Families and beginners want a small quadcopter toy to fly in the living room. It should be ready to fly from the box, with a cage over its rotors. An online toy brand will sell it. It travels by parcel, buyers judge it from pictures, and every craft broken in its first week comes back. The craft should therefore stay in plain view inside its cage, and knocked-off cage pieces should go back on at home. The pilot must be able to tell nose from tail and see when the battery is low. Power must be cut by hand, without a tool.

This is a cheap product, and cost matters at every step. The maker has moulding, toolmaking, metalworking, printing, electronics and packing departments, and buys from the usual component and material suppliers.

| Target or limit | Value |
|---|---|
| Volume | 100,000 a year |
| Footprint, cage on and rotors turning | 130 × 130 mm at most |
| Height | 45 mm at most |
| Flying mass | 45 g at most |
| Hover on one charge | 0.12 h (7 minutes) |
| Supply | 3.7 V; mean flight power 6.7 W |
| Existing charger | one lithium cell, takes a keyed two-pole plug at 2.0 mm pitch |
| Full thrust | at least 1.5 times flying weight |
| Finger touch on the cage, rotors turning | 1 N without blade contact |
| Fall onto a wooden floor | 1.5 m, nothing broken; cage pieces may come off |
| Existing hand controller | 2.4 GHz, four channels, 30 m |
| Battery and cage pieces | off and on by hand |
| Safety | EN 71-1 and EN IEC 62115, including a blocked rotor |

**Design reasoning**

## What seven minutes in the air demands

Hovering takes 6.7 W × 0.12 h = 0.80 Wh. At 3.7 V that is 217 mAh, so a 200 mAh cell falls short. I take 250 mAh, or 0.925 Wh, which leaves 13% in hand.

I plan for 37 g. The four motors weigh 4 × 2.85 = 11.4 g and the cell 7.2 g, so about 18 g is left for everything else. Each rotor then carries 37 / 4 = 9.3 g. At the 45 g limit, full thrust must reach 68 g.

A 1.5 m fall brings 0.037 kg × 9.81 × 1.5 m = 0.54 J. Thrust barely loads an arm: 0.17 N × 24 mm from the cover's inner end to the rotor is 4 N·mm. Crashes, screws and wiring set the arm's size.

## Choosing the layout

| Choice | Taken | Alternative | Why it loses |
|---|---|---|---|
| Rotor | 55 mm, axes on a 61 mm square | 45 mm | Ideal hover power goes as 1/diameter: 6.7 × 55/45 = 8.2 W, so 6.8 minutes |
| | | 65 mm, same 6 mm tip gap | 71 + 65 = 136 mm wide |
| Drive | propeller on the motor shaft | reduction gear | would use the motor better, but adds gears and a second shaft at four stations |
| Arm | top in one frame, a separate cover under each | one large bottom shell | four cans and eight leads would have to line up at once |
| Cage | ring below the blades, three uprights per rotor | band round the blade tips | fits at 121 mm, but makes the guard about 21 mm deep instead of 8 mm, and screens the rotors from the side; the 1 N touch calls for it all the same |

Two rotors turn each way, so their reaction torques balance; like hands share a diagonal. Orange propellers and feet mark the nose, and a red lamp marks the tail.

## Thrust from a 7 mm motor

I choose a brushed coreless motor, 7 × 16 mm, which runs at 46,000 rpm unloaded and stalls at 2.4 mN·m. The figures below are estimates for this propeller.

| State | Speed | Torque needed | Torque available at 3.7 V | Thrust |
|---|---|---|---|---|
| Hover | 15,000 rpm | 0.55 mN·m | 2.4 × (1 − 15/46) = 1.6 | 9 g |
| Full throttle | 21,000 rpm | 1.1 mN·m | 2.4 × (1 − 21/46) = 1.3 | 17 g |

Four rotors give 68 g, or 68 / 37 = 1.8 times the weight. Full throttle exceeds the motor's 0.8 mN·m rating, so it is for bursts only. The motor's own bushes carry the shaft.

Thrust pulls each can against a lip at the top of its pod. Four low ribs on a 6.9 mm circle grip the 7.0 mm can. The bore between them is 7.1 mm or more, so the slotted pod can spring. The cover leaves 0.5 mm below the can for length variation.

## A cell that comes out at the tail

The cell lies low, between z = 4.4 mm and the bay roof at 12.1 mm above the floor. The board sits over it at 15.8 mm. The bay gives 0.5 mm at each side and 0.7 mm above for swelling.

A sprung leaf on the frame drops a 1 mm barb behind the pouch's shoulder, and foam at the nose keeps the shoulder against it. This saves a door. A pull tab draws the cell out.

Unplugging is the off switch. The joined connector pushes in behind the cell and springs past a catch under the deck.

## Currents and wires

Four motors take 4 × 1.5 = 6 A on full throttle, and 4 × 3.1 = 12.4 A if all start together. A freshly charged cell, at 4.2 V, makes that 4 × 4.2 / 1.18 Ω = 14.2 A. The battery plug carries 9 A, or 15 A in bursts. The cell's protection trips at 15 A, barely above those 14.2 A, so the firmware must ramp the motors up.

Battery leads are 24 AWG. Eight 0.8 mm motor leads run inside the arms, where two slots per arm hold them while the cover goes on. The four motor plugs are alike, and one in the wrong socket would make its motor answer the wrong channel. The leads are therefore cut to 40 mm: the way to their own socket takes about 38 mm, and the next socket is 44 mm from the motor even in a straight line. The board's battery leads leave through a slot in the rim that pinches them, with a loop of slack so that fingers can part the plug.

A stalled motor draws 3.1 A against its plug's 3 A steady rating. The firmware is therefore to cut a motor that draws over 65% of its stall current at that throttle for 0.2 s. A free rotor on full throttle stays below this, at 1.5 / 3.1 = 48%.

## Pieces for 100,000 craft a year

At this volume moulds pay, and one design serves all 400,000 motor covers.

| Piece | Material | Process | What that asks of the shape |
|---|---|---|---|
| Frame, lower body, 4 motor covers | ABS, stiff | injection moulding | walls near 1 mm, draft, a common split at z = 11.5 mm |
| Canopy | ABS | moulded in a polished cavity | gloss without paint; tail tongues that need no slide |
| Guard, 4 full and 4 half hoops | PA6, tough in clips | injection moulding | guard parted through its rods; hoops moulded flat |
| 4 propellers, two hands | PP, flexible | injection moulding | blades about 0.8 mm thick so that they fill |
| 4 feet | TPE, soft | injection moulding | 2.1 mm socket stretched over a 2.4 mm peg |
| Flight board | FR4, two layers | etched, placed, reflowed | two dowels ahead of the screws, so it can't go in back to front |

The pods' cooling slots appear where grooves from the two mould halves overlap, which saves slides. Motors, cell, connectors, lamp, foam and fifteen 1.2 mm screws are bought.

## A cage light enough to fly

The guard snaps over the arms. Hoops of 1 mm rod snap onto it, on keyed pins that stop them turning. The gap to the blade tips is about 1.2 mm at its least.

That is too slender for the touch target. With the ring's give, I estimate that 0.04 N closes the gap. Stiffness goes as diameter to the fourth power, so 1 N needs rods (1/0.04)^¼ = 2.2 times as thick. Rings and hoop rods would grow from 1.3 to 6.3 g and the craft to 42 g. Hover power would rise to 6.7 × (42/37)^1.5 = 8.1 W, and the flight would end at 6.9 minutes. Thicker rods alone cost too much flight, so before release the guard must carry the band round the blade tips after all, with the hoops clipped to it, and the whole cage must stand the 1 N touch within 45 g and 6.7 W and with 7 minutes in the air. The price is a deeper mould and a less open look, but a narrow band at the blades' level, 27.7 mm up, runs above the 23.1 mm canopy and leaves the craft in plain view.

## Building and mending it

1. Screw the board to the frame. Hook in the canopy's tail and swing its nose down.
2. Turn both over. Press in the motors, plug them in and lay their leads in the slots.
3. Screw on the covers, then the lower body. The nose screw also holds the canopy.
4. Push on the feet and turn the craft upright. Snap on the guard, press on the propellers and clip on the hoops.
5. Slide in the cell, join the plug and push it in.

At home, the cell and hoops come off without opening the body. With its hoops off, a propeller can be pulled from its shaft. The guard's rings are narrower than the blade circle, so it lifts off only after all four propellers.

## Check against the brief

| Target | Verdict |
|---|---|
| 100,000 a year | moulded pieces and bought parts suit it, but the output isn't shown: cavities and cycle times to be worked out; mould life to be tested |
| 130 × 130 mm | 61 + 55 = 116 mm over the blades; 121 mm with the band, to be checked once it is drawn stiff enough for the touch |
| 45 mm high | met: 13.5 + 25.8 + 1.6 = 40.9 mm |
| 45 g | to be tested; 37 g estimated without the band |
| 0.12 h | to be tested; 0.925 / 6.7 = 0.138 h calculated without the band |
| 3.7 V, 6.7 W | voltage met; power to be tested, 1.8 A × 3.7 V = 6.7 W without the band |
| Charger plug | keyed, two poles at 2.0 mm; fit and polarity to be tested on the charger |
| Thrust 1.5 times weight | to be tested; 1.8 calculated without the band |
| 1 N touch | missed: about 0.04 N |
| 1.5 m fall | to be tested |
| Controller, 30 m | to be tested |
| Battery and cage by hand | to be tested for battery and hoops; the guard also needs the propellers pulled and pressed back on, at about 50 N each, so an easier propeller fit or a guard that comes off past the blades is still needed |
| Tail and low-battery signal | lamp provided; firmware to be written |
| Toy safety, blocked rotor | to be tested; the cut-off firmware is unwritten. The cell is small enough to swallow: a test house must say whether it may come out without a tool, and if not, a screw must secure it and the toy brand must give up its removal by hand |
| Parcel, ready to fly | open; the packing has to be designed, then drop-tested with the craft inside |
| Low cost | not costed; pieces, moulds and assembly to be priced before release |

Some weak spots remain:

- **Flat walls:** the blades reach 58.0 mm from the centre and the rings 54.4 mm. A wall met square-on touches the blades first, and so does a child's cheek or hand. The band has to stand outside them; the model that follows doesn't have it yet.
- **Slot moulds:** the shut-off faces lean only 1.5° and will wear. They must lean more, about 3°, before the moulds are cut.
- **Screw bosses:** these have little wall, (2.6 − 0.95) / 2 = 0.8 mm round the pilot. If first shots split as the thread forms, the bosses must grow.

design.py (build123d, millimetres) builds the pieces and their assembly, and ends with product, the parts list, where each made piece names the folder of its shop programs. Its other words: bodies: what moves as one, the first standing still; joins: how the copies of a body hold; joints: a tree, each at 0 in the pose drawn; cables: drawn only; order: each copy with the way it comes from, and how far; show: about six seconds of the product at work; yearly: how many are made in a year; spec: the ratings, loads, sizes and flows of such a product; turn: leaves its place by turning; drives: what moves each axis; balances: it walks, flies, swims or balances; tolerances: datums, sizes and fits that matter, by piece. Part 1 of 2:

FILE: design.py
"""Caged micro quadcopter: four coreless motors on a moulded X frame, inside a clip-on guard. The nose points to +y."""

import math
from functools import cache

from build123d import *


# Rotors. Arm features are drawn along +x and turned onto the diagonals.
ROTOR_PITCH = 61
ARM_REACH = ROTOR_PITCH / math.sqrt(2)
ARM_ANGLES = (135, 45, -45, -135)  # front left, front right, rear right, rear left
BLADE_ANGLES = (33, -25, 21, -28)
ROTOR_HANDS = (-1, 1, -1, 1)  # 1 turns anticlockwise seen from above; like hands share a diagonal

# Levels above the tips of the feet, and the common wall
BELLY_Z, CUP_BOTTOM_Z = 3, 4
ARM_BOTTOM_Z = 8.3
SPLIT_Z = 11.5  # the frame lies above, motor covers and lower body below
ARM_TOP_Z = 13.5
DECK_Z = 14.4
MOTOR_Z = 23  # front face of the cans
WALL = 1
DRAFT = 1
LEAD_IN = 0.3
THROUGH, OVERRUN = 60, 4  # lengths of cuts that run right through, or out of a face

# Coreless motor 7 x 16
MOTOR_D, MOTOR_L, MOTOR_EDGE = 7, 16, 0.4
SHAFT_D, SHAFT_OUT = 1, 5
NOSE_D, NOSE_H = 2.5, 0.5
CAN_WALL, END_CAP, END_RECESS = 0.35, 1.4, 0.4
MAGNET_D, MAGNET_L, BUSH_L, BUSH_PLAY = 4.9, 11, 1.5, 0.06
WINDING_D, WINDING_WALL, WINDING_L, COMMUTATOR_D, COMMUTATOR_L = 6, 0.4, 11, 1.8, 1.6
LEAD_OFFSET, LEAD_D = 1.4, 0.8  # the motor's own leads, cut to length and crimped

# Thread-forming screws 1.2 x 3.5, and 1.2 x 5 at the arms' roots; each engages two diameters or more
SCREW_D, SCREW_L, LONG_SCREW_L, HEAD_D, HEAD_H = 1.2, 3.5, 5, 2.3, 1
SCREW_POINT_D, SCREW_POINT_L = 0.2, 0.96
PILOT_D, PILOT_DEPTH, TIP_ROOM, CLEAR_D, HEAD_ROOM_D, BOSS_D = 0.95, 3, 0.5, 1.35, 2.6, 2.6
PILOT_MOUTH = 0.2
SPOTFACE = 0.3
ROOT_SCREW_X, ARM_SCREW_X, POD_SCREW_R, NOSE_SCREW_Y = 20.6, 30.5, 5.9, 19
SCREW_OFFSET = 0.5  # the arm's screws stand aside, to leave a lane for the leads
EAR_D, EAR_T = 3.3, 1.1
LUG_ROOT_W, LUG_W, LUG_T, LUG_END_X, LUG_SPOTFACE = 5.5, 4.4, 1.6, 24.6, 0.4
KEY_X, KEY_L, KEY_W, KEY_H, KEY_PLAY = 23.2, 1.5, 2.6, 1.2, 0.1  # a key on each lug pilots the lower body and shares a landing's pull with the screw

# Body: right half of each plan, from the nose round to the shoulder and then straight to the tail
BODY_PLAN = [(0, 22.4), (5.9, 20.3), (9.9, 16.3), (12.6, 11.2), (14.2, 4.5), (14.5, 0), (14, -6), (12.4, -11.5), (10.9, -14.6), (4.5, -24.8)]
BELLY_PLAN = [(0, 21.8), (5.2, 19.6), (9.2, 15.8), (11.5, 11.2), (11.9, 4.5), (12, 0), (11.9, -6), (11.5, -11.5), (9.9, -14.6), (4.1, -21)]
RIM_INSETS = [(SPLIT_Z, 0), (13.2, 0.25), (DECK_Z, 0.9)]  # level, inset of the frame's rounded rim
DECK_WINDOW = [(0, 14.6), (6.6, 14.6), (10.6, 10), (10.6, -10), (7, -15), (2.6, -15), (2.6, -17.4), (0, -17.4)]
BEAM_W, BEAM_T = 5, 2  # the cross beam over the bay
BELLY_BEVEL = 0.5
NOSE_STEP_Y, NOSE_STEP_RUN, NOSE_STEP_H = 13.4, 1.4, 2
TAIL_NOTCH = [(0, -20), (2.1, -20), (3.4, -22.6), (0, -22.6)]
VENT_WAVE, VENT_W = [(0, 9.6), (5, 8.5), (9.1, 9.1)], 3.2  # middle line and width of the two wavy belly slots
SIDE_VENT = [(5.6, -2), (9.5, -3.4), (9.5, 3.4), (5.6, 2)]
NOSE_TUBE_D = 4.6

# Cell 702025, its pouch 25 +- 0.5 long, and its bay: 0.5 free at each side and a tenth of its thickness above, all the way out
CELL_W, CELL_T, POUCH_L, CELL_EDGE = 20, 7, 25, 2
CELL_BOARD_L, CELL_BOARD_T = 4, 4.5  # the protection board under its tape
PULL_TAB_L, PULL_TAB_W, PULL_TAB_T = 14, 3.5, 0.2  # tape folded along the cell's end, by which it is drawn out
CELL_FRONT_Y = 12.1  # the rear corners stand out of the tail, where a fingertip pushes them
SHOULDER_Y = CELL_FRONT_Y - POUCH_L
FLOOR_T = 1.4  # the tail's lip hangs on the two necks beside the rear slot
FLOOR_Z = BELLY_Z + FLOOR_T
BAY_W, BAY_TOP_Z, BAY_MOUTH_Y, BAY_FLARE, BAY_FLARE_Y = CELL_W + 1, FLOOR_Z + 1.1 * CELL_T, -12.7, 0.5, -14.6
RAIL_Z, RAIL_CORE_L, RAIL_CORE_Z = 8.2, 9, 6.4  # an unbroken rail along each side of the bay, cored out at its thickest
STOP_Y, STOP_W, STOP_TOP_Z = 13, 14, 10.8  # the step that stops the cell, and the wall on it that carries the foam
PAD_W, PAD_H, PAD_T, PAD_SQUEEZE = 12, 4, 3, 0.9  # foam that takes up the pouch's length and keeps its shoulder against the latch
PAD_Y, PAD_Z = CELL_FRONT_Y + PAD_T - PAD_SQUEEZE, STOP_TOP_Z - LEAD_IN - PAD_H / 2
LATCH_W, LATCH_TIP_W, LATCH_T, LATCH_TIP_T = 7, 4, 1.4, 0.6  # a leaf on the cross beam, whose barb drops behind the pouch's shoulder
BARB_DEPTH, BARB_LAND, BARB_RAMP_L, BARB_HOLD_ANGLE, BARB_RAMP_ANGLE = 1, 0.2, 2.5, 35, 28

# Arms: each row is x, half width at the split, top level, half width of the top facet
ARM_W, ARM_FACET, ARM_CHAMFER_H = 5.8, 3.2, 1.1
ARM_ROWS = [(13.5, 6, 14.2, 3.6), (16.8, 3.4, 14.2, 1.9), (19, ARM_W / 2, ARM_TOP_Z, ARM_FACET / 2), (33.2, ARM_W / 2, ARM_TOP_Z, ARM_FACET / 2),
            (36.2, ARM_W / 2, 14.8, 1.2), (37.8, ARM_W / 2, 17.6, 1.6), (38.7, ARM_W / 2, 23.2, 1.9), (40.6, ARM_W / 2, 23.2, 1.9)]
CHANNEL_W, CHANNEL_FLOOR_Z = 3.6, ARM_BOTTOM_Z + SPOTFACE + WALL
CHANNEL_ROWS = [(13, CHANNEL_W / 2, 13.2, 1.4), (16.4, CHANNEL_W / 2, 13.2, 1.3), (18.6, CHANNEL_W / 2, 12.5, 1.1), (21.2, CHANNEL_W / 2, 12.5, 1.1), (22.1, 1.4, 12.5, 1),
                (27.6, 1.4, 12.5, 1), (28.6, CHANNEL_W / 2, 12.5, 1.1), (33.4, CHANNEL_W / 2, 12.5, 1.1), (36.8, CHANNEL_W / 2, 14, 0.8), (38.7, CHANNEL_W / 2, 16.6, 1)]  # the lead channel
ARM_RIB_X, ARM_RIB_W, ARM_RIB_PLAY = 17.2, 1.1, 0.2  # from inside the root, across the cover's seam, to the outer boss
GRIP_SPANS, GRIP_SLOT_W, GRIP_Z = [(24.6, 26.4), (33.7, 34.7)], 0.75, 10.2  # two slots hold the leads in each arm while its cover goes on
GRIP_Y = CHANNEL_W / 2 - ARM_RIB_PLAY - ARM_RIB_W - GRIP_SLOT_W / 2
COVER_START_X, COVER_GAP = 18.7, 0.2
KEEL = [(35.4, ARM_BOTTOM_Z), (39.2, 4.4), (41.5, 4.4)]  # underside of the gusset below the arm

# Motor pods: radius and level
POD_TOP_Z, POD_R, LIP_R, POD_BEVEL = 23.9, 5.5, 3, 0.5
POD_PROFILE = [(POD_R, SPLIT_Z), (5.1, 18), (4.4, POD_TOP_Z)]
CUP_PROFILE = [(POD_R, SPLIT_Z), (4.9, 7.2), (4.3, CUP_BOTTOM_Z)]
CUP_FLOOR_Z = CUP_BOTTOM_Z + WALL
SPINE_PROFILE, SPINE_W = [(5.9, SPLIT_Z), (5.7, 15.5), (5.2, 21.6), (4.1, 23.5)], 3.8
POD_BOSS_TOP_Z = 15.4
POD_BORE_D, POD_BORE_DRAFT = 7.1, 0.6  # clear of the can, so that the pod can spring between its ribs
POD_GRIP_D, POD_GRIP_BAND, POD_GRIP_L = 6.9, [-0.05, 0.04], 2.8  # over the ribs that grip the can
POD_RIB_ANGLES, POD_RIB_W = (64, 102, -64, -102), 0.6  # one on each narrow stave between the slots
CUP_BORE_D, CUP_GUIDE_L, SEAT_R, END_PLAY = 7.1, 2.5, 2.9, 0.5  # a slide fit, with room for cans up to 16.5 long
SEAT_Z = MOTOR_Z - MOTOR_L - END_PLAY
SLOT_ANGLES, SLOT_W, SHUT_OFF = (45, 83, 121, -45, -83, -121), 1.4, 1.5
POD_SLOT = (13.2, 20.6, 4.55)  # level next to the split, far level, radius at which the mould's halves meet
CUP_SLOT = (10.4, 7, 4.3)
FOOT_D = 5
PEG_D, PEG_L, FOOT_SQUEEZE = 2.4, 2.4, 0.3  # the peg that a soft foot is stretched over

# Canopy: each row is y, half width, top level
CANOPY_ROWS = [(21.1, 1, 14.8), (20.7, 2.7, 15.9), (19.8, 4.6, 17.2), (18.3, 6.6, 18.7), (16, 8.8, 20.3), (13, 10.7, 21.6), (9.5, 12.1, 22.5), (5.5, 13, 23), (1.5, 13.3, 23.1),
               (-2.5, 13.2, 22.8), (-6.5, 12.6, 22.1), (-10.5, 11.4, 21.1), (-14, 9.8, 19.9), (-17.3, 7.9, 18.6), (-20.6, 5.8, 17.1), (-23.6, 3.9, 15.6)]
CANOPY_ROOM_ROWS = [(20.1, 0.9, 14.6), (19.7, 2.4, 15.5), (18.9, 4.1, 16.7), (17.6, 5.9, 18), (15.5, 8, 19.5), (12.6, 9.8, 20.8), (9.3, 11.2, 21.6), (5.4, 12.1, 22.1), (1.5, 12.4, 22.2),
                    (-2.4, 12.3, 21.9), (-6.3, 11.7, 21.2), (-10.2, 10.5, 20.2), (-13.2, 9.2, 19.2), (-15.8, 7.8, 18.2), (-18.2, 6.3, 17.2), (-20.5, 4.8, 16.1)]
CANOPY_FULLNESS, CANOPY_SKIRT = 2.3, 0.6
FIN_ROWS = [(-8, 2.5, 21.2, 6), (-12, 2.7, 20.9, 6.2), (-16, 3, 19.7, 6), (-20, 3.3, 17.9, 5.1), (-23.4, 3.4, 16, 3.8)]  # y, x and level of the crest, x of the outer foot
FIN_CREST_W, FIN_DEPTH = 0.5, 2.3
NOTCH_W, NOTCH_Y = 5.6, -21.4
CANOPY_BOSS_D, CANOPY_BOSS_PLAY = 2.7, 0.5
TONGUE_X, TONGUE_W, TONGUE_T, TONGUE_REACH, LATCH_PLAY = 2, 1.4, 0.9, 0.8, 0.2  # two tongues hook the canopy's tail under the deck
LEDGE_T, TONGUE_TIP_T, TONGUE_PLAY = 0.8, 0.8, 0.1  # thin enough for the battery connector to pass below
LAMP_WINDOW_W = 2.1  # the lamp shines aft through the notch's wall

# Guard
RING_R, RING_Z, ROD_D, LINK_D = 23.3, ARM_TOP_Z, 1.2, 1.1
LINK_CROWN = 34.8  # from the middle of the craft
SPOKE_CORNERS, SPOKE_BEND_R, SPOKE_END_ANGLE = [(28.9, 3.1), (41, 10.4), (51.8, 7.2)], 10, 39
COLLAR_D, COLLAR_L, COLLAR_TAPER, COLLAR_END_D = 3, 1.2, 0.7, 2.2
WEB_T, WEB_R, CROTCH_L = 0.7, 1.3, 5.2  # blends where spokes and links run into the rings
JOURNAL_D, JOURNAL_L, JOURNAL_KEY_H = 2, 4.7, 1.2  # inside the clips; a key fills the clip's mouth, so that it can't turn
JOURNAL_ANGLES = (0, 90, -90)
SADDLE_X, WINDOW_X, TAB_X = (19.1, 33), (21.5, 28.5), (22.4, 26.8)
SADDLE_W, SADDLE_FACET, SADDLE_TOP_Z, RAIL_TOP_Z, RAIL_BOTTOM_Z, SADDLE_PLAY = 7.4, 4.2, 14.4, 13.8, 11.6, 0.1
HOOK_REACH, HOOK_H, HOOK_LAND = 0.55, 1.2, 0.3
HOOK_Z = ARM_BOTTOM_Z - LATCH_PLAY

# Hoops, drawn with the ring's level as z = 0
HOOP_D, HOOP_R, HOOP_BOW_R, HOOP_H, HOOP_CORNER_R, HOOP_CROWN_R = 1, 29.2, 29.6, 25.8, 10.5, 80
CLIP_D, CLIP_L = 3.2, 4.5
CLIP_MOUTH, CLIP_FLARE, CLIP_SQUEEZE = 1.6, 2.2, 0.04
NECK_W, NECK_H, NECK_R, NECK_LIFT, NECK_EDGE = 3.8, 2.2, HOOP_BOW_R + HOOP_D / 2, 0.3, 0.3
CROWN_NECK_D, CROWN_NECK_L = 2.2, 3.2
HOOP_FOOT_D, HOOP_FOOT_H = 1.6, 1

# Propellers, drawn with the blades' level as z = 0: each row is radius, chord, blade angle, greatest thickness
PROP_Z, PROP_D = 27.7, 55
BLADE_ROWS = [(0.8, 4.2, 32, 1), (3, 6.1, 25, 0.95), (6, 7.4, 20, 0.9), (10, 8.2, 16, 0.85), (14, 8.6, 13, 0.85), (18, 8.5, 12, 0.8), (22, 7.8, 11, 0.8), (25, 7, 11, 0.8), (28, 5.9, 11, 0.8)]  # thick enough to fill
AEROFOIL = [(0.02, 0.5), (0.08, 0.88), (0.2, 0.98), (0.4, 1), (0.65, 0.98), (0.86, 0.88), (1, 0.35)]  # share of the chord from the round nose, share of the thickness
BLADE_CAMBER, TIP_R = 0.05, 2.6
HUB_D, HUB_BELOW, HUB_ABOVE, HUB_BAND, HUB_DOME = 4, 3.4, 2.4, 1.3, 1
DIMPLE_D, DIMPLE_DEPTH = 1.4, 0.2
HUB_BORE_D, HUB_BORE_BAND = 0.95, [-0.03, 0.03]  # pressed on the shaft

# Flight board
BOARD_Z, BOARD_T = 15.8, 0.8
BOARD_PLAN = [(0, 15.8), (5.8, 15.8), (10.4, 9.2), (11.4, 4), (11.4, -2.4), (10.4, -7.4), (8.4, -12), (5.9, -15.8), (0, -15.8)]  # the flanks follow the canopy and carry the ground round the screws
POST_X, POST_D, BOARD_HOLE_D = 8.4, 2.8, 1.4
BOARD_SCREWS = [(POST_X, 0), (-POST_X, 0)]
DOWEL_Y, DOWEL_D, DOWEL_H, DOWEL_HOLE_D = 2.2, 1, 1.2, 1.15  # both stand ahead of the screws, so that the board fits one way only
BOARD_DOWELS = [(x, DOWEL_Y) for x, _ in BOARD_SCREWS]
RESTS, REST_L, REST_W = [(0, 15.3), (4.2, -15.6), (-4.2, -15.6)], 2.4, 1  # pads on the deck under the board's ends
POWER_PADS, POWER_HOLE_D = [(5.5, -12), (3.3, -11.2)], 1  # plus, minus

# Tail lamp, a 1.8 mm LED on formed legs under the board
LAMP_Y, LAMP_Z, LAMP_W, LAMP_L, LAMP_H, LENS_D, LENS_L = -18, 14.9, 3.3, 1.5, 2.4, 1.8, 1.7
LEG_PITCH, LEG_T, LEG_Y, LEG_HOLE_D = 2.54, 0.45, -14.6, 0.8
LAMP_PADS = [(-LEG_PITCH / 2, LEG_Y), (LEG_PITCH / 2, LEG_Y)]  # cathode, anode

# Motor connectors under the board, two poles at 1.2 mm pitch (Molex Pico-EZmate 78171 and 78172)
HEADER_X, HEADER_BACK, HEADER_FRONT, HEADER_W, HEADER_H, HEADER_WALL = 9.4, 2, 2.5, 4.2, 1.5, 0.5
HEADER_PITCH, HEADER_KEY, PLUG_SQUEEZE = 1.2, 0.6, 0.04

# Battery connector, two poles at 2 mm pitch. Joined, it is pushed in behind the cell and springs the tail's lip down until it passes a catch under the deck.
SOCKET_W, SOCKET_T, SOCKET_L, SOCKET_DEPTH = 8.2, 3.2, 9, 5
SOCKET_WINDOW_L, SOCKET_WINDOW_W = 2.6, 1.1
PLUG_W, PLUG_T, PLUG_L, PLUG_KEY, POLE_PITCH, PIN_D, PIN_L = 6, 2, 9, 0.3, 2, 1, 3.5
CONNECTOR_Y, CATCH_X, CATCH_ANGLE, CATCH_LAND, CATCH_RAMP_L, CATCH_PLAY = -18.8, 2.9, 30, 0.4, 1.6, 0.1
POWER_LEAD_D, OVER_CELL_Z = 1.2, 12.75  # 24 AWG; the board's leads pass over the cell at this level
LEAD_EXIT, LEAD_EXIT_ANGLE, RELIEF_L, RELIEF_SLOT_W = (8.7, -16.7), -50, 2.2, 2.2  # a slot in the rim pinches the pair where it leaves
PLUS_LOOP = [((12.8, -19.3, 11.1), (0.8, -0.6, -0.4)), ((14.5, -21, 7.7), (-0.1, -0.2, -1.4)),
             ((12.3, -20.6, 4.3), (-0.8, 0.3, -0.4)), ((7.8, -18.8, 5.7), (-0.6, 0.1, 0.9))]  # points and headings of the slack that lets the socket come out to the fingers
MINUS_LOOP = [((12.3, -20.3, 11.6), (1.1, -0.6, -0.1)), ((15, -22.6, 8.1), (-0.1, -0.3, -1.1)),
              ((11.9, -22.4, 4.5), (-0.9, 0.3, -0.2)), ((8.2, -19.9, 6.7), (-0.2, 0.4, 0.8))]  # it lies behind the plus lead

TAPER = math.tan(math.radians(DRAFT))
UP = (Align.CENTER, Align.CENTER, Align.MIN)
DOWN = (Align.CENTER, Align.CENTER, Align.MAX)


def on_arms():
    return Locations(*[Rot(0, 0, angle) for angle in ARM_ANGLES])


def both_sides(half):
    """A closed outline from its right half."""
    return [*(p for p in half if p[0]), *((-x, y) for x, y in reversed(half) if x)]


def polygon(points, plane=Plane.XY):
    with BuildSketch(plane) as sketch:
        with BuildLine():
            Polyline(*points, close=True)
        make_face()
    return sketch.sketch


def plan(half, z, inset=0):
    """The body's plan at level z, drawn in by inset: a curve round the nose and three straight sides at the tail."""
    chain = [Vector(p) for p in ((-half[1][0], half[1][1]), *half, (-half[-1][0], half[-1][1]))]
    normals = [(b - a).normalized().cross(Vector(0, 0, 1)) for a, b in zip(chain, chain[1:])]
    right = [p + (m + n) * (inset / (1 + m.dot(n))) for p, m, n in zip(chain[1:], normals, normals[1:])]
    left = [Vector(-p.X, p.Y) for p in right]
    with BuildSketch(Plane.XY.offset(z)) as sketch:
        with BuildLine():
            Spline(*left[-2:0:-1], *right[:-1])
            Polyline(right[-2], right[-1], left[-1], left[-2])
        make_face()
    return sketch.sketch


def arm_body(rows, below=0):
    """A faceted beam along x that stands on the split, or reaches below it."""
    sections = []
    for x, half, top, facet in rows:
        shoulder = top - min(ARM_CHAMFER_H, 0.6 * (top - SPLIT_Z))
        side = [(half + TAPER * below, SPLIT_Z - below), (half - TAPER * (shoulder - SPLIT_Z), shoulder), (facet, top)]
        sections.append(polygon(both_sides(side), Plane.YZ.offset(x)))
    with BuildPart() as beam:
        loft(sections, ruled=True)
    return beam.part


def barrel(profile):
    """A pod's outside: an arc turned about the motor's axis, bevelled at its far end."""
    with BuildPart() as body:
        with BuildSketch(Plane.XZ) as side:
            with BuildLine():
                ThreePointArc(*profile)
                Polyline(profile[-1], (0, profile[-1][1]), (0, profile[0][1]), profile[0])
            make_face()
            chamfer(side.vertices().sort_by_distance(profile[-1])[0], POD_BEVEL)
        revolve(axis=Axis.Z)
    return body.part


def slot_grooves(slot, inner):
    """A pod's cooling slots open where grooves from inside and from outside overlap, so that they mould without slides."""
    near, far, radius = slot
    way = math.copysign(1, far - near)
    meet = lambda z: radius - (z - near) * way * math.tan(math.radians(SHUT_OFF))
    spread = lambda run: (SLOT_W / 2 + TAPER * abs(run)) / radius  # the slot's sides are radial
    if inner:
        levels = [(z, spread(z - far), meet(z), SEAT_R - WALL / 2) for z in (SPLIT_Z - way * LEAD_IN, far)]
    else:
        end = far + way * OVERRUN
        levels = [(z, spread(z - near), r, POD_SCREW_R) for z, r in ((near, radius), (far, meet(far)), (end, meet(far) - TAPER * OVERRUN))]
    with BuildPart() as groove:
        loft([polygon([(r, -k * r), (other, -k * other), (other, k * other), (r, k * r)], Plane.XY.offset(z)) for z, k, r, other in levels], ruled=True)
    return [Pos(ARM_REACH, 0) * Rot(0, 0, angle) * groove.part for angle in SLOT_ANGLES]


def pod_rib():
    """A low rib with drafted flanks along a pod's bore, on +x: straight under the lip, and running out into the wall below."""
    crest, foot = POD_GRIP_D / 2, POD_SLOT[0]
    side = [(crest + LEAD_IN, foot), (crest + LEAD_IN, MOTOR_Z), (crest, MOTOR_Z), (crest, MOTOR_Z - POD_GRIP_L)]
    flanks = [(POD_RIB_W / 2 - TAPER * (MOTOR_Z - z), z) for z in (SPLIT_Z, POD_TOP_Z)]
    with BuildPart() as rib:
        revolve(polygon(side, Plane.YZ), Axis.Z)
        extrude(polygon(both_sides(flanks), Plane.YZ), POD_R, dir=(1, 0, 0), mode=Mode.INTERSECT)
    return rib.part


def post(d, z0, z1):
    """A round boss that stands on level z0 and narrows with draft to the diameter d at z1."""
    wide = d / 2 + TAPER * abs(z1 - z0)
    with BuildPart() as boss:
        revolve(polygon([(0, z0), (wide, z0), (d / 2, z1), (0, z1)], Plane.XZ), Axis.Z)
    return boss.part


def bay_way(z0, z1, taper=0):
    """The cell's way in through the tail between two levels, with a lead-in at each side."""
    side = lambda half: [(half, 0), (half, BAY_FLARE_Y), (half + BAY_FLARE, BAY_FLARE_Y - BAY_FLARE), (half + BAY_FLARE, -THROUGH)]
    with BuildPart() as way:
        loft([polygon(both_sides(side(BAY_W / 2 + taper * (z - z0))), Plane.XY.offset(z)) for z in (z0, z1)], ruled=True)
    return way.part


def pilot(depth):
    """A screw's blind hole, from its countersunk mouth on z = 0 upward."""
    r = PILOT_D / 2
    with BuildPart() as hole:
        revolve(polygon([(0, 0), (r + PILOT_MOUTH, 0), (r, PILOT_MOUTH), (r, depth), (0, depth)], Plane.XZ), Axis.Z)
    return hole.part


def at_lead_exit(z):
    return Locations(Pos(*LEAD_EXIT, z) * Rot(0, 0, LEAD_EXIT_ANGLE))


def lead_exit():
    with BuildPart() as slot:
        with at_lead_exit(OVER_CELL_Z + POWER_LEAD_D / 2):
            Box(2 * RELIEF_L + WALL, RELIEF_SLOT_W, OVERRUN, align=DOWN)
    return slot.part


def arm_bosses():
    """An arm's two screw bosses and the rib between them, which reach down into the cover along one wall."""
    side = CHANNEL_W / 2 - ARM_RIB_PLAY
    top = ARM_TOP_Z - 0.7 * WALL
    with BuildPart() as bosses:
        with Locations((ROOT_SCREW_X, SCREW_OFFSET), (ARM_SCREW_X, SCREW_OFFSET)):
            add(post(BOSS_D, top, CHANNEL_FLOOR_Z))
        foot = CHANNEL_FLOOR_Z + ARM_RIB_PLAY
        rib = [(side - ARM_RIB_W, foot), (side + WALL / 2, foot), (side + WALL / 2, SPLIT_Z + WALL), (side - ARM_RIB_W - TAPER * (top - foot), top)]
        extrude(polygon(rib, Plane.YZ.offset(ROOT_SCREW_X)), ARM_SCREW_X - ROOT_SCREW_X, dir=(1, 0, 0))
        with Locations((ARM_RIB_X, side, foot)):
            Box(ROOT_SCREW_X - ARM_RIB_X, ARM_RIB_W, ARM_TOP_Z - LEAD_IN / 2 - foot, align=(Align.MIN, Align.MAX, Align.MIN))
        with Locations((0, side, SPLIT_Z)):
            Box(2 * THROUGH, OVERRUN, OVERRUN, align=(Align.CENTER, Align.MIN, Align.MAX), mode=Mode.SUBTRACT)
    return bosses.part


def lead_grips():
    """Jaws that hang from an arm's roof, with a flared slot in which one lead lies over the other; the arm's rib is one of the inner pair."""
    side, roof = CHANNEL_W / 2 - ARM_RIB_PLAY, ARM_TOP_Z - LEAD_IN
    jaw = lambda way: [(GRIP_Y + way * (GRIP_SLOT_W / 2 + LEAD_IN), GRIP_Z), (way * side, GRIP_Z), (way * side, SPLIT_Z), (way * (side + WALL / 2), SPLIT_Z),
                       (way * (side + WALL / 2), SPLIT_Z + WALL), (way * side, roof), (GRIP_Y + way * GRIP_SLOT_W / 2, roof), (GRIP_Y + way * GRIP_SLOT_W / 2, GRIP_Z + LEAD_IN)]
    with BuildPart() as grips:
        for (x0, x1), ways in zip(GRIP_SPANS, ((-1,), (-1, 1))):
            for way in ways:
                extrude(polygon(jaw(way), Plane.YZ.offset(x0)), x1 - x0, dir=(1, 0, 0))
    return grips.part


def latch_underside():
    """From the root: the leaf, the barb's holding face, which meets the pouch's shoulder, its land and its ramp."""
    top = FLOOR_Z + CELL_T
    on_face = lambda z: (SHOULDER_Y + (z - top) / math.tan(math.radians(BARB_HOLD_ANGLE)), z)
    y, z = on_face(top - BARB_DEPTH)
    return [(0, BAY_TOP_Z), on_face(BAY_TOP_Z), (y, z), (y - BARB_LAND, z), (y - BARB_LAND - BARB_RAMP_L, z + BARB_RAMP_L * math.tan(math.radians(BARB_RAMP_ANGLE)))]


def cell_latch_plan():
    return polygon(both_sides([(LATCH_W / 2, 0), (LATCH_W / 2, -BEAM_W / 2), (LATCH_TIP_W / 2, SHOULDER_Y), (LATCH_TIP_W / 2, -THROUGH)]))


def cell_latch():
    under = latch_underside()
    root, knee, barb, _, tip = under
    back = [(tip[0], tip[1] + LATCH_TIP_T), (barb[0] - BARB_LAND, barb[1] + LATCH_T + LEAD_IN), (knee[0] - BARB_LAND, knee[1] + LATCH_T), (root[0], root[1] + LATCH_T)]
    with BuildPart() as latch:
        extrude(polygon(under + back, Plane.YZ), LATCH_W, both=True)
        extrude(cell_latch_plan(), THROUGH, both=True, mode=Mode.INTERSECT)
    return latch.part


def socket_way():
    """The battery connector's way under the tail: a ramp, the catch, which is level with the bay's roof, and the seat behind it."""
    top, front, rear = FLOOR_Z + SOCKET_W, CONNECTOR_Y + SOCKET_T / 2 + CATCH_PLAY, CONNECTOR_Y - SOCKET_T / 2 + LEAD_IN
    catch = rear - (top - BAY_TOP_Z) / math.tan(math.radians(CATCH_ANGLE))
    side = [(front, SPLIT_Z), (front, top), (rear, top), (catch, BAY_TOP_Z), (catch - CATCH_LAND, BAY_TOP_Z), (catch - CATCH_LAND - CATCH_RAMP_L, top + CATCH_PLAY), (-THROUGH, top + CATCH_PLAY), (-THROUGH, SPLIT_Z)]
    with BuildPart() as way:
        extrude(polygon(side, Plane.YZ), SOCKET_L / 2 + CATCH_PLAY, both=True)
    return way.part


def tail_blocks():
    """Stock under the deck for the connector's seat and for the slot that holds its leads."""
    with BuildPart() as blocks:
        with Locations((CATCH_X, CONNECTOR_Y + SOCKET_T / 2 + CATCH_PLAY, BAY_TOP_Z)):
            Box(SOCKET_L / 2 + WALL - CATCH_X, 2 * OVERRUN, DECK_Z - WALL / 2 - BAY_TOP_Z, align=(Align.MIN, Align.MAX, Align.MIN))
        mirror(about=Plane.YZ)
        with at_lead_exit(BAY_TOP_Z):
            Box(RELIEF_L, RELIEF_SLOT_W + 2 * WALL, DECK_Z - WALL / 2 - BAY_TOP_Z, align=(Align.MAX, Align.CENTER, Align.MIN))
        extrude(plan(BODY_PLAN, SPLIT_Z, 0.7 * WALL), OVERRUN, dir=(0, 0, 1), mode=Mode.INTERSECT)
    return blocks.part


def frame_arm():
    """One arm's top with its motor pod."""
    with BuildPart() as arm:
        add(arm_body(ARM_ROWS))
        with Locations((ARM_REACH, 0)):
            add(barrel(POD_PROFILE))
        # flat spine on the outer side, and the screw boss at its foot
        spine = [(ARM_REACH + r, z) for r, z in ((SEAT_R, SPLIT_Z), *SPINE_PROFILE, (SEAT_R, SPINE_PROFILE[-1][1]))]
        outline = extrude(polygon(spine, Plane.XZ), SPINE_W, both=True, mode=Mode.PRIVATE)
        flanks = [(SPINE_W / 2, SPLIT_Z), (SPINE_W / 2 - TAPER * (POD_TOP_Z - SPLIT_Z), POD_TOP_Z)]
        add(outline & extrude(polygon(both_sides(flanks), Plane.YZ), THROUGH, both=True, mode=Mode.PRIVATE))
        with BuildPart(Plane.XY.offset(SPLIT_Z)) as boss:
            with Locations((ARM_REACH + POD_SCREW_R, 0)):
                Cone(EAR_D / 2, EAR_D / 2 - 2 * TAPER * (POD_BOSS_TOP_Z - SPLIT_Z), POD_BOSS_TOP_Z - SPLIT_Z, align=UP)
            fillet(boss.edges().sort_by(Axis.Z)[-1], WALL)
        # a shallow way down each flank for the guard's hook
        with Locations(*[(sum(TAB_X) / 2, side * ARM_W / 2, SPLIT_Z) for side in (1, -1)]):
            Box(TAB_X[1] - TAB_X[0] + 2 * LATCH_PLAY, 2 * (HOOK_REACH - SADDLE_PLAY / 2), ARM_TOP_Z - SPLIT_Z, align=UP, mode=Mode.SUBTRACT)
        # motor seat: a drafted bore under a lip, with four ribs that grip the can
        bore = POD_BORE_D / 2
        mouth = bore + math.tan(math.radians(POD_BORE_DRAFT)) * (MOTOR_Z - SPLIT_Z)
        seat = [(0, SPLIT_Z), (mouth + LEAD_IN, SPLIT_Z), (mouth, SPLIT_Z + LEAD_IN), (bore, MOTOR_Z), (LIP_R, MOTOR_Z), (LIP_R, POD_TOP_Z), (0, POD_TOP_Z)]
        revolve(polygon(seat, Plane.XZ.shift_origin((ARM_REACH, 0, 0))), Axis((ARM_REACH, 0, 0), (0, 0, 1)), mode=Mode.SUBTRACT)
        with Locations(*[Pos(ARM_REACH, 0) * Rot(0, 0, angle) for angle in POD_RIB_ANGLES]):
            add(pod_rib())
        add(slot_grooves(POD_SLOT, True), mode=Mode.SUBTRACT)
        add(slot_grooves(POD_SLOT, False), mode=Mode.SUBTRACT)
    return arm.part


def lead_channel():
    """The leads' way along an arm; its end wall, next to the pod's bore, leans for draft."""
    with BuildPart() as channel:
        add(arm_body(CHANNEL_ROWS, WALL))
        split(bisect_by=Plane((CHANNEL_ROWS[-1][0], 0, SPLIT_Z), z_dir=(-1, 0, -TAPER)))
    return channel.part


def frame_room():
    """The hollow under the deck."""
    with BuildPart() as room:
        loft([plan(BODY_PLAN, SPLIT_Z - WALL, WALL - 0.2), plan(BODY_PLAN, DECK_Z - WALL, WALL + 0.45)])
    return room.part


@cache
def make_frame():
    with BuildPart() as frame:
        loft([plan(BODY_PLAN, z, inset) for z, inset in RIM_INSETS])
        with on_arms():
            add(frame_arm())
        add(frame_room(), mode=Mode.SUBTRACT)
        with on_arms():
            add(lead_channel(), mode=Mode.SUBTRACT)
        add(bay_way(FLOOR_Z, BAY_TOP_Z), mode=Mode.SUBTRACT)
        add(tail_blocks())
        add(lead_exit(), mode=Mode.SUBTRACT)
        add(socket_way(), mode=Mode.SUBTRACT)
        extrude(polygon(both_sides(DECK_WINDOW), Plane.XY.offset(DECK_Z - WALL - LEAD_IN)), OVERRUN, dir=(0, 0, 1), mode=Mode.SUBTRACT)
        # cross beam with the cell's latch and the board's two posts, and rests under the board's ends
        with Locations((0, 0, BAY_TOP_Z)):
            Box(2 * (BODY_PLAN[5][0] - WALL - 0.1), BEAM_W, BEAM_T, align=UP)
        add(cell_latch())
        with BuildSketch(Plane.XY.offset(BOARD_Z)):
            with Locations(*[(x, DOWEL_Y / 2) for x, _ in BOARD_SCREWS]):
                SlotCenterToCenter(DOWEL_Y, POST_D, rotation=90)
        extrude(amount=BAY_TOP_Z - BOARD_Z)
        with Locations(*[(x, y, BOARD_Z) for x, y in BOARD_DOWELS]):
            Cylinder(DOWEL_D / 2, DOWEL_H, align=UP)
        chamfer(frame.edges().filter_by_position(Axis.Z, BOARD_Z + DOWEL_H - 0.1, BOARD_Z + DOWEL_H + 0.1).filter_by(lambda edge: abs(edge.center().Y) < BEAM_W), PILOT_MOUTH)
        with Locations(*[Pos(x, y, BOARD_Z) * Rot(180, 0, 0) for x, y in BOARD_SCREWS]):
            add(pilot(SCREW_L - BOARD_T + TIP_ROOM), mode=Mode.SUBTRACT)  # blind, so that no screw reaches the cell
        with Locations(*[(x, y, DECK_Z) for x, y in RESTS]):
            Box(REST_L, REST_W, BOARD_Z - DECK_Z, align=UP)
        # the canopy's nose boss, its tongues and the lamp pass through the deck
        with Locations((0, NOSE_SCREW_Y, DECK_Z)):
            CounterSinkHole((CANOPY_BOSS_D + CANOPY_BOSS_PLAY) / 2, (CANOPY_BOSS_D + CANOPY_BOSS_PLAY + LEAD_IN) / 2, 2 * WALL, 90)
        for width, rear, front in ((2 * CATCH_X, NOTCH_Y - LATCH_PLAY / 2, NOTCH_Y + TONGUE_T + TONGUE_REACH + LEAD_IN), (LAMP_W + 2 * LEAD_IN, NOTCH_Y, LAMP_Y + WALL)):
            with Locations((0, rear, DECK_Z)):
                Box(width, front - rear, 1.5 * WALL, align=(Align.CENTER, Align.MIN, Align.MAX), mode=Mode.SUBTRACT)
        with Locations((0, NOTCH_Y, DECK_Z - LEDGE_T)):
            Box(2 * CATCH_X, TONGUE_REACH + LEAD_IN, WALL, align=(Align.CENTER, Align.MAX, Align.MAX), mode=Mode.SUBTRACT)
        with on_arms():
            add(arm_bosses())
            add(lead_grips())
            with Locations((ROOT_SCREW_X, SCREW_OFFSET, CHANNEL_FLOOR_Z), (ARM_SCREW_X, SCREW_OFFSET, CHANNEL_FLOOR_Z), (ARM_REACH + POD_SCREW_R, 0, SPLIT_Z)):
                add(pilot(PILOT_DEPTH), mode=Mode.SUBTRACT)
    return frame.part


def trough(side_view, width, top=SPLIT_Z):
    """A beam under the split with this side view and drafted flanks."""
    flanks = [(width / 2 + 2 * TAPER * (z - SPLIT_Z), z) for z in (0, top)]
    with BuildPart() as beam:
        extrude(polygon([(side_view[0][0], top), *side_view, (side_view[-1][0], top)], Plane.XZ), width, both=True)
        extrude(polygon(both_sides(flanks), Plane.YZ), THROUGH, both=True, mode=Mode.INTERSECT)
    return beam.part


def cover_channel():
    """The leads' way from under the motor, up the gusset and along the arm."""
    (x0, _), (x1, _), _ = KEEL
    return trough([(COVER_START_X - WALL, CHANNEL_FLOOR_Z), (x0 + 0.3, CHANNEL_FLOOR_Z), (x1 + 0.8, CUP_FLOOR_Z), (ARM_REACH, CUP_FLOOR_Z)], CHANNEL_W, SPLIT_Z + WALL)


@cache
def make_motor_cover():
    with BuildPart() as cover:
        add(trough([(COVER_START_X, ARM_BOTTOM_Z), *KEEL], ARM_W))
        with Locations((ARM_REACH, 0)):
            add(barrel(CUP_PROFILE))
            add(post(PEG_D, CUP_BOTTOM_Z, CUP_BOTTOM_Z - PEG_L))
        chamfer(cover.edges().group_by(Axis.Z)[0], LEAD_IN)
        # ear for the outer screw
        with BuildSketch(Plane.XY.offset(SPLIT_Z)):
            with Locations((ARM_REACH + POD_SCREW_R, 0)):
                Circle(EAR_D / 2)
                Rectangle(EAR_D / 2 + LEAD_IN, SPINE_W, align=(Align.MAX, Align.CENTER))
        extrude(amount=-EAR_T)
        with Locations((ARM_REACH + POD_SCREW_R, 0, SPLIT_Z - EAR_T)):
            Cylinder(HEAD_ROOM_D / 2, SPLIT_Z, align=DOWN, mode=Mode.SUBTRACT)
        # the cup slides over the can; a ledge keeps a can that has slipped off its leads
        bore, guide_z = CUP_BORE_D / 2, SEAT_Z + CUP_GUIDE_L
        mouth = bore + 2 * TAPER * (SPLIT_Z - guide_z)
        room = [(0, CUP_FLOOR_Z), (SEAT_R - 0.1, CUP_FLOOR_Z), (SEAT_R, SEAT_Z), (bore, SEAT_Z), (bore, guide_z), (mouth, SPLIT_Z - LEAD_IN), (mouth + LEAD_IN, SPLIT_Z), (0, SPLIT_Z)]
        revolve(polygon(room, Plane.XZ.shift_origin((ARM_REACH, 0, 0))), Axis((ARM_REACH, 0, 0), (0, 0, 1)), mode=Mode.SUBTRACT)
        add(cover_channel(), mode=Mode.SUBTRACT)
        # the channel's bevelled edges sweep a stray lead inward
        bevel = [(CHANNEL_W / 2 - LEAD_IN, SPLIT_Z - 3 * LEAD_IN), (CHANNEL_W / 2 + LEAD_IN, SPLIT_Z + LEAD_IN)]
        extrude(polygon(both_sides(bevel), Plane.YZ), ARM_REACH, dir=(1, 0, 0), mode=Mode.SUBTRACT)
        with Locations((KEY_X, 0, ARM_BOTTOM_Z)):
            Box(KEY_L + KEY_PLAY, KEY_W + KEY_PLAY, 2 * WALL, align=UP, mode=Mode.SUBTRACT)
        add(slot_grooves(CUP_SLOT, True), mode=Mode.SUBTRACT)
        add(slot_grooves(CUP_SLOT, False), mode=Mode.SUBTRACT)
        with Locations((ROOT_SCREW_X, SCREW_OFFSET, SPLIT_Z), (ARM_SCREW_X, SCREW_OFFSET, SPLIT_Z), (ARM_REACH + POD_SCREW_R, 0, SPLIT_Z)):
            Hole(CLEAR_D / 2)
        with Locations((ARM_SCREW_X, SCREW_OFFSET, ARM_BOTTOM_Z)):
            Cylinder(HEAD_ROOM_D / 2, SPOTFACE, align=UP, mode=Mode.SUBTRACT)
    return cover.part


def hull(inset, z0, z1):
    """The lower body's bowl between two levels, drawn in by inset."""
    sections = []
    for z in (z0, (z0 + z1) / 2, z1):
        share = (z - BELLY_Z) / (SPLIT_Z - BELLY_Z)
        share += 0.6 * share * (1 - share)  # the flanks bulge
        sections.append(plan([(a + (c - a) * share, b + (d - b) * share) for (a, b), (c, d) in zip(BELLY_PLAN, BODY_PLAN)], z, inset))
    with BuildPart() as bowl:
        loft(sections)
    return bowl.part


def arm_stub():
    """The lower half of an arm's flared root, and the lug that laps under the motor cover."""
    flare = [(x, half) for x, half, _, _ in ARM_ROWS[:2]] + [(COVER_START_X - COVER_GAP, ARM_W / 2 + 0.1)]
    lean = 2 * TAPER * (SPLIT_Z - ARM_BOTTOM_Z)
    with BuildPart() as stub:
        loft([polygon([(x, y - less) for x, y in flare] + [(x, less - y) for x, y in reversed(flare)], Plane.XY.offset(z)) for z, less in ((ARM_BOTTOM_Z, lean), (SPLIT_Z, 0))], ruled=True)
        with BuildSketch(Plane.XY.offset(ARM_BOTTOM_Z)):
            with BuildLine():
                end = ThreePointArc((LUG_END_X - LUG_W / 2, LUG_W / 2), (LUG_END_X, 0), (LUG_END_X - LUG_W / 2, -LUG_W / 2))
                Polyline(end @ 1, (flare[2][0], -LUG_ROOT_W / 2), (flare[0][0], -LUG_ROOT_W / 2), (flare[0][0], LUG_ROOT_W / 2), (flare[2][0], LUG_ROOT_W / 2), end @ 0)
            make_face()
        extrude(amount=LUG_T, dir=(0, 0, -1), taper=2 * DRAFT)
        with BuildPart(Plane.XY.offset(ARM_BOTTOM_Z)) as key:
            with Locations((KEY_X, 0)):
                Box(KEY_L, KEY_W, KEY_H, align=UP)
            chamfer(key.edges().group_by(Axis.Z)[-1], LEAD_IN)
        with Locations(Pos(ROOT_SCREW_X, SCREW_OFFSET, ARM_BOTTOM_Z - LUG_T) * Rot(180, 0, 0)):
            CounterBoreHole(CLEAR_D / 2, HEAD_ROOM_D / 2, LUG_SPOTFACE, LUG_T)
    return stub.part


def stub_channel():
    return trough([(ARM_ROWS[0][0], CHANNEL_FLOOR_Z), (COVER_START_X + WALL, CHANNEL_FLOOR_Z)], CHANNEL_W, SPLIT_Z + WALL)


def mouth_corners():
    """The bay's side walls end square under the rear arms."""
    with BuildPart() as corners:
        with Locations((BAY_W / 2, BAY_MOUTH_Y, 0)):
            Box(BAY_W, BAY_W, ARM_BOTTOM_Z - LUG_T, align=(Align.MIN, Align.MAX, Align.MIN))
        mirror(about=Plane.YZ)
    return corners.part


def nose_step(y, run, z):
    """What lies under the raised floor of the nose."""
    with BuildPart() as step:
        extrude(polygon([(y, 0), (y, z), (y + run, z + NOSE_STEP_H), (THROUGH, z + NOSE_STEP_H), (THROUGH, 0)], Plane.YZ), THROUGH, both=True)
    return step.part


def rail_stock():
    """What is left standing of the bowl's room on each side of the cell."""
    x, rise = BAY_W / 2, RAIL_Z - FLOOR_Z
    side = [(x, BELLY_Z), (x, FLOOR_Z), (x + TAPER * rise, RAIL_Z), (BAY_W, RAIL_Z), (BAY_W, BELLY_Z)]
    with BuildPart() as rails:
        extrude(polygon(side, Plane.XZ), THROUGH, both=True)
        with BuildSketch(Plane.XY.offset(RAIL_CORE_Z)):
            with Locations((x + 1.4 * WALL, 0)):
                SlotOverall(RAIL_CORE_L, WALL, rotation=90)
        extrude(amount=OVERRUN, mode=Mode.SUBTRACT)
        mirror(about=Plane.YZ)
    return rails.part


def belly_bevel():
    """What the bevel takes off the belly's edge."""
    with BuildPart() as waste:
        with Locations((0, 0, BELLY_Z - BELLY_BEVEL)):
            Box(THROUGH, THROUGH, 3 * BELLY_BEVEL, align=UP)
        loft([plan(BELLY_PLAN, BELLY_Z - BELLY_BEVEL, 2 * BELLY_BEVEL), plan(BELLY_PLAN, BELLY_Z + 2 * BELLY_BEVEL, -2 * BELLY_BEVEL)], mode=Mode.SUBTRACT)
    return waste.part


@cache
def make_lower_body():
    with BuildPart() as body:
        add(hull(0, BELLY_Z, SPLIT_Z))
        add(belly_bevel(), mode=Mode.SUBTRACT)
        with on_arms():
            add(arm_stub())
        add(nose_step(NOSE_STEP_Y, NOSE_STEP_RUN, BELLY_Z), mode=Mode.SUBTRACT)
        add(hull(WALL, FLOOR_Z, SPLIT_Z + LEAD_IN) - nose_step(STOP_Y, TAPER * NOSE_STEP_H, FLOOR_Z) - rail_stock(), mode=Mode.SUBTRACT)
        add(bay_way(FLOOR_Z, DECK_Z, TAPER), mode=Mode.SUBTRACT)
        add(mouth_corners(), mode=Mode.SUBTRACT)
        with on_arms():
            add(stub_channel(), mode=Mode.SUBTRACT)
        # wall for the foam
        foot = FLOOR_Z + NOSE_STEP_H
        face = lambda z: (PAD_Y + TAPER * 0.6 * (z - PAD_Z), z)
        wall = [face(foot), (PAD_Y + WALL + 2 * TAPER * (STOP_TOP_Z - foot), foot), (PAD_Y + WALL, STOP_TOP_Z), face(STOP_TOP_Z)]
        extrude(polygon(wall, Plane.YZ), STOP_W / 2, both=True)
        # well for the nose screw, tied to the nose by a rib
        nose_floor = BELLY_Z + NOSE_STEP_H
        with Locations((0, NOSE_SCREW_Y)):
            add(post(NOSE_TUBE_D, nose_floor + WALL / 2, SPLIT_Z))
            add(post(HEAD_ROOM_D, nose_floor, SPLIT_Z - EAR_T), mode=Mode.SUBTRACT)
        with Locations((0, NOSE_SCREW_Y + NOSE_TUBE_D / 2, SPLIT_Z)):
            Box(EAR_D, 2 * LEAD_IN + WALL, SPLIT_Z - nose_floor - WALL / 2, align=DOWN)
        with Locations((0, NOSE_SCREW_Y, SPLIT_Z)):
            Hole(CLEAR_D / 2)
        # two wavy slots and two side windows in the belly, and the notch between the tail's horns
        with BuildSketch(Plane.XY.offset(BELLY_Z)):
            with BuildLine():
                wave = [(-x, y) for x, y in VENT_WAVE[:0:-1]] + VENT_WAVE
                front = Spline(*[(x, y + VENT_W / 2) for x, y in wave])
                back = Spline(*[(x, y - VENT_W / 2) for x, y in wave])
                Line(front @ 0, back @ 0)
                Line(front @ 1, back @ 1)
            make_face()
            mirror(about=Plane.XZ)
            Polygon(*SIDE_VENT, align=None)
            Polygon(*[(-x, -y) for x, y in SIDE_VENT], align=None)
            Polygon(*both_sides(TAIL_NOTCH)[::-1], align=None)
        extrude(amount=FLOOR_T, dir=(0, 0, 1), mode=Mode.SUBTRACT)
    return body.part

def dome(rows):
    """A smooth hump along y that reaches a little below the deck."""
    base, sections = DECK_Z - CANOPY_SKIRT, []
    for y, half, top in rows:
        turns = [math.radians(a) for a in range(0, 91, 15)]
        right = [(half * math.cos(t) ** (2 / CANOPY_FULLNESS), base + (top - base) * math.sin(t) ** (2 / CANOPY_FULLNESS)) for t in turns[:-1]]
        with BuildSketch(Plane.XZ.offset(-y)) as section:
            with BuildLine():
                arch = Spline(*right, (0, top), *[(-x, z) for x, z in reversed(right)])
                Line(arch @ 1, arch @ 0)
            make_face()
        sections.append(section.sketch)
    with BuildPart() as hump:
        loft(sections)
    return hump.part


def canopy_skin():
    """The canopy's outside: the hump, two tail fins and the notch between them."""
    with BuildPart() as fin:
        crest = lambda x, z, foot: [(x - FIN_DEPTH, z - FIN_DEPTH), (foot, z - FIN_DEPTH), (x + FIN_CREST_W / 2, z), (x - FIN_CREST_W / 2, z)]
        loft([polygon(crest(x, z, foot), Plane.XZ.offset(-y)) for y, x, z, foot in FIN_ROWS])
        mirror(about=Plane.YZ)
    with BuildPart() as skin:
        add(dome(CANOPY_ROWS))
        add(fin.part)
        with Locations((0, NOTCH_Y, DECK_Z)):
            Box(NOTCH_W, OVERRUN, THROUGH, align=(Align.CENTER, Align.MAX, Align.CENTER), mode=Mode.SUBTRACT)
        split(bisect_by=Plane.XY.offset(DECK_Z))
    return skin.part


def lamp_window():
    """An arch through the notch's wall, open downward."""
    with BuildPart() as window:
        with BuildSketch(Plane.XZ.offset(-NOTCH_Y)):
            with Locations((0, LAMP_Z)):
                Circle(LAMP_WINDOW_W / 2)
                Rectangle(LAMP_WINDOW_W, 2 * WALL, align=(Align.CENTER, Align.MAX))
        extrude(amount=-2 * WALL)
    return window.part


@cache
def make_canopy():
    with BuildPart() as room:
        add(dome(CANOPY_ROOM_ROWS))
        # the screw boss is left standing at the nose
        with Locations((0, NOSE_SCREW_Y)):
            add(post(CANOPY_BOSS_D, MOTOR_Z, SPLIT_Z), mode=Mode.SUBTRACT)
    with BuildPart() as canopy:
        add(canopy_skin())
        add(room.part, mode=Mode.SUBTRACT)
        with Locations((0, NOSE_SCREW_Y)):
            add(post(CANOPY_BOSS_D, DECK_Z, SPLIT_Z))
        with Locations((0, NOSE_SCREW_Y, SPLIT_Z)):
            add(pilot(PILOT_DEPTH), mode=Mode.SUBTRACT)
        add(lamp_window(), mode=Mode.SUBTRACT)
        # the tongues point back under the notch, so that they mould without a slide
        catch, front, tip = DECK_Z - LEDGE_T - TONGUE_PLAY, NOTCH_Y + TONGUE_T, NOTCH_Y - TONGUE_REACH
        tongue = [(front, DECK_Z), (NOTCH_Y, DECK_Z), (NOTCH_Y, catch), (tip + LEAD_IN, catch), (tip, catch - LEAD_IN), (tip, catch - TONGUE_TIP_T), (front, catch - TONGUE_TIP_T)]
        for x in (TONGUE_X, -TONGUE_X):
            extrude(polygon(tongue, Plane.YZ.offset(x)), TONGUE_W / 2, both=True)
    return canopy.part


def rod(path, d):
    with BuildPart() as swept:
        with BuildSketch(Plane(path @ 0, z_dir=path % 0)):
            Circle(d / 2)
        sweep(path=path)
    return swept.part


def journal():
    """A keyed pin between two collars, along x, on which a hoop's clip snaps."""
    x = JOURNAL_L / 2
    side = [(x, JOURNAL_D / 2), (x, COLLAR_D / 2), (x + COLLAR_L, COLLAR_D / 2), (x + COLLAR_L + COLLAR_TAPER, COLLAR_END_D / 2), (x + COLLAR_L + COLLAR_TAPER, 0)]
    with BuildPart() as pin:
        revolve(polygon(both_sides(side)), Axis.X)
        Box(JOURNAL_L, CLIP_MOUTH + CLIP_SQUEEZE, JOURNAL_KEY_H, align=DOWN)
    return pin.part


def saddle_window():
    """The opening between a saddle's bridges, through which the hooks are moulded."""
    half = ARM_W / 2 + SADDLE_PLAY
    with BuildPart() as window:
        side = [(half, HOOK_Z), (half + TAPER / 2 * (SADDLE_TOP_Z - HOOK_Z), SADDLE_TOP_Z)]
        extrude(polygon(both_sides(side), Plane.YZ.offset(WINDOW_X[0])), WINDOW_X[1] - WINDOW_X[0], dir=(1, 0, 0))
    return window.part


def spoke_web():
    """The blend where a spoke that comes from -x meets the ring at the origin."""
    reach = WEB_R + WEB_T / 2
    with BuildPart() as web:
        with BuildSketch():
            Rectangle(reach, 2 * reach, align=(Align.MAX, Align.CENTER))
            with Locations((-reach, reach), (-reach, -reach)):
                Circle(WEB_R, mode=Mode.SUBTRACT)
        extrude(amount=WEB_T / 2, both=True)
    return web.part


def guard_quarter():
    """One ring with its journals, spokes and saddle."""
    half, inside = SADDLE_W / 2, ARM_W / 2 + SADDLE_PLAY
    flank = lambda z: (half - TAPER * (RING_Z - z), z)
    with BuildLine() as spoke:
        end = Vector(ARM_REACH, 0) + Vector(RING_R, 0).rotate(Axis.Z, SPOKE_END_ANGLE)
        FilletPolyline(*SPOKE_CORNERS, end, radius=SPOKE_BEND_R)
    with BuildPart() as quarter:
        with Locations((ARM_REACH, 0, RING_Z)):
            Torus(RING_R, ROD_D / 2)
            with Locations(*[Rot(0, 0, a) * Pos(RING_R, 0) * Rot(0, 0, 90) for a in JOURNAL_ANGLES]):
                add(journal())
            with Locations(*[Rot(0, 0, a) * Pos(RING_R, 0) for a in (SPOKE_END_ANGLE, -SPOKE_END_ANGLE)]):
                add(spoke_web())
        with Locations(Pos(0, 0, RING_Z), Pos(0, 0, RING_Z) * Rot(180, 0, 0)):
            add(rod(spoke.wire(), LINK_D))
        # saddle: two rails, joined by a bridge at each end
        section = [flank(RAIL_BOTTOM_Z), flank(RING_Z), (half - TAPER, RAIL_TOP_Z), (SADDLE_FACET / 2, SADDLE_TOP_Z)]
        extrude(polygon(both_sides(section), Plane.YZ.offset(SADDLE_X[0])), SADDLE_X[1] - SADDLE_X[0], dir=(1, 0, 0))
        seat = [(inside, HOOK_Z), (inside, ARM_TOP_Z - ARM_CHAMFER_H), (ARM_FACET / 2 + SADDLE_PLAY, ARM_TOP_Z)]
        extrude(polygon(both_sides(seat), Plane.YZ.offset(SADDLE_X[0] - WALL)), SADDLE_X[1] - SADDLE_X[0] + 2 * WALL, dir=(1, 0, 0), mode=Mode.SUBTRACT)
        with Locations((WINDOW_X[0], 0, RAIL_TOP_Z)):
            Box(WINDOW_X[1] - WINDOW_X[0], SADDLE_W, WALL, align=(Align.MIN, Align.CENTER, Align.MIN), mode=Mode.SUBTRACT)
        # tabs whose hooks catch under the arm
        tip = inside - HOOK_REACH
        tab = [flank(RAIL_BOTTOM_Z), flank(HOOK_Z - HOOK_H), (inside + 0.1, HOOK_Z - HOOK_H), (tip, HOOK_Z - HOOK_LAND), (tip, HOOK_Z), (inside, HOOK_Z), (inside, RAIL_BOTTOM_Z)]
        for way in (1, -1):
            extrude(polygon([(way * y, z) for y, z in tab], Plane.YZ.offset(TAB_X[0])), TAB_X[1] - TAB_X[0], dir=(1, 0, 0))
        add(saddle_window(), mode=Mode.SUBTRACT)
    return quarter.part


@cache
def make_guard():
    # each link is an arc that runs into both neighbouring rings
    side, rise = ROTOR_PITCH / 2, LINK_CROWN - ROTOR_PITCH / 2
    radius = (side**2 + rise**2 - RING_R**2) / (2 * (RING_R - rise))
    share = radius / (radius + RING_R)
    end = (side * share, LINK_CROWN + radius - (rise + radius) * share)
    with BuildLine() as link:
        ThreePointArc((-end[0], end[1]), (0, LINK_CROWN), end)
    # a web fills the crotch between link and ring
    back_along = lambda centre, turn: Vector(centre) + (Vector(end) - Vector(centre)).rotate(Axis.Z, math.degrees(turn))
    on_link, on_ring = back_along((0, LINK_CROWN + radius), -CROTCH_L / radius), back_along((side, side), CROTCH_L / RING_R)
    with BuildPart() as webs:
        with BuildSketch():
            with BuildLine():
                Polyline(on_link, end, on_ring)
                SagittaArc(on_ring, on_link, -WEB_T)
            make_face()
            mirror(about=Plane.YZ)
        extrude(amount=WEB_T / 2, both=True)
    with BuildPart() as guard:
        with on_arms():
            add(guard_quarter())
        with Locations((0, 0, RING_Z)), PolarLocations(0, 4):
            add(rod(link.wire(), LINK_D))
            add(webs.part)
    return guard.part


def hoop_path(both):
    """Up from the clip in a bow that clears the blades, round a corner and over the rotor in a flat arch."""
    centre = Vector(0, HOOP_H - HOOP_CROWN_R)
    lean = math.degrees(math.asin((HOOP_BOW_R - HOOP_CORNER_R) / (HOOP_CROWN_R - HOOP_CORNER_R)))
    on_arch = lambda radius, angle: centre + Vector(0, radius).rotate(Axis.Z, -angle)
    knee, shoulder = Vector(HOOP_BOW_R, on_arch(HOOP_CROWN_R - HOOP_CORNER_R, lean).Y), on_arch(HOOP_CROWN_R, lean)
    with BuildLine() as path:
        TangentArc(knee, (HOOP_R, 0), tangent=(0, -1))
        TangentArc(knee, shoulder, tangent=(0, 1))
        ThreePointArc(shoulder, on_arch(HOOP_CROWN_R, lean / 2), on_arch(HOOP_CROWN_R, -lean if both else 1))
        if both:
            TangentArc((-knee.X, knee.Y), (-shoulder.X, shoulder.Y), tangent=(0, 1))
            TangentArc((-knee.X, knee.Y), (-HOOP_R, 0), tangent=(0, -1))
    return Plane.XZ * path.wire()


def clip_opening():
    """Bore and flared mouth of a clip, open downward."""
    with BuildPart() as opening:
        with BuildSketch(Plane.XZ):
            Circle(JOURNAL_D / 2)
            Polygon(*both_sides([(CLIP_FLARE / 2, -CLIP_D / 2), (CLIP_MOUTH / 2, -JOURNAL_D / 2), (CLIP_MOUTH / 2, 0)]), align=None)
        extrude(amount=CLIP_L, both=True)
    return opening.part


def ring_clip():
    """The sleeve that snaps on the ring, and the block that carries the hoop outside the blades."""
    with BuildPart() as clip:
        with Locations((NECK_R, 0, NECK_LIFT)):
            Box(NECK_R - RING_R, NECK_W, NECK_H, align=(Align.MAX, Align.CENTER, Align.CENTER))
        fillet(clip.edges().filter_by(Axis.Z).group_by(Axis.X)[-1], NECK_H / 2)
        fillet(clip.edges().filter_by(Plane.XY).filter_by_position(Axis.X, RING_R + 1, NECK_R), NECK_EDGE)
        with Locations((HOOP_R + 0.1, 0, NECK_LIFT + NECK_H / 2 - NECK_EDGE)):
            Cone(HOOP_FOOT_D / 2, HOOP_D / 2 - 0.1, HOOP_FOOT_H + NECK_EDGE, align=UP)
        with Locations((RING_R, 0)):
            Cylinder(CLIP_D / 2, CLIP_L, rotation=(90, 0, 0))
            add(clip_opening(), mode=Mode.SUBTRACT)
    return clip.part


@cache
def make_full_hoop():
    with BuildPart() as hoop:
        add(rod(hoop_path(True), HOOP_D))
        with PolarLocations(0, 2):
            add(ring_clip())
        with Locations((0, 0, HOOP_H)):
            add(journal())
    return hoop.part


@cache
def make_half_hoop():
    with BuildPart() as hoop:
        add(rod(hoop_path(False), HOOP_D))
        add(ring_clip())
        with Locations((0, 0, HOOP_H)):
            Cone(CROWN_NECK_D / 2 + LEAD_IN, HOOP_D / 2 + 0.15, CROWN_NECK_L, rotation=(0, 90, 0), align=UP)
            Cylinder(CLIP_D / 2, CLIP_L, rotation=(90, 0, 0))
            add(clip_opening(), mode=Mode.SUBTRACT)
    return hoop.part
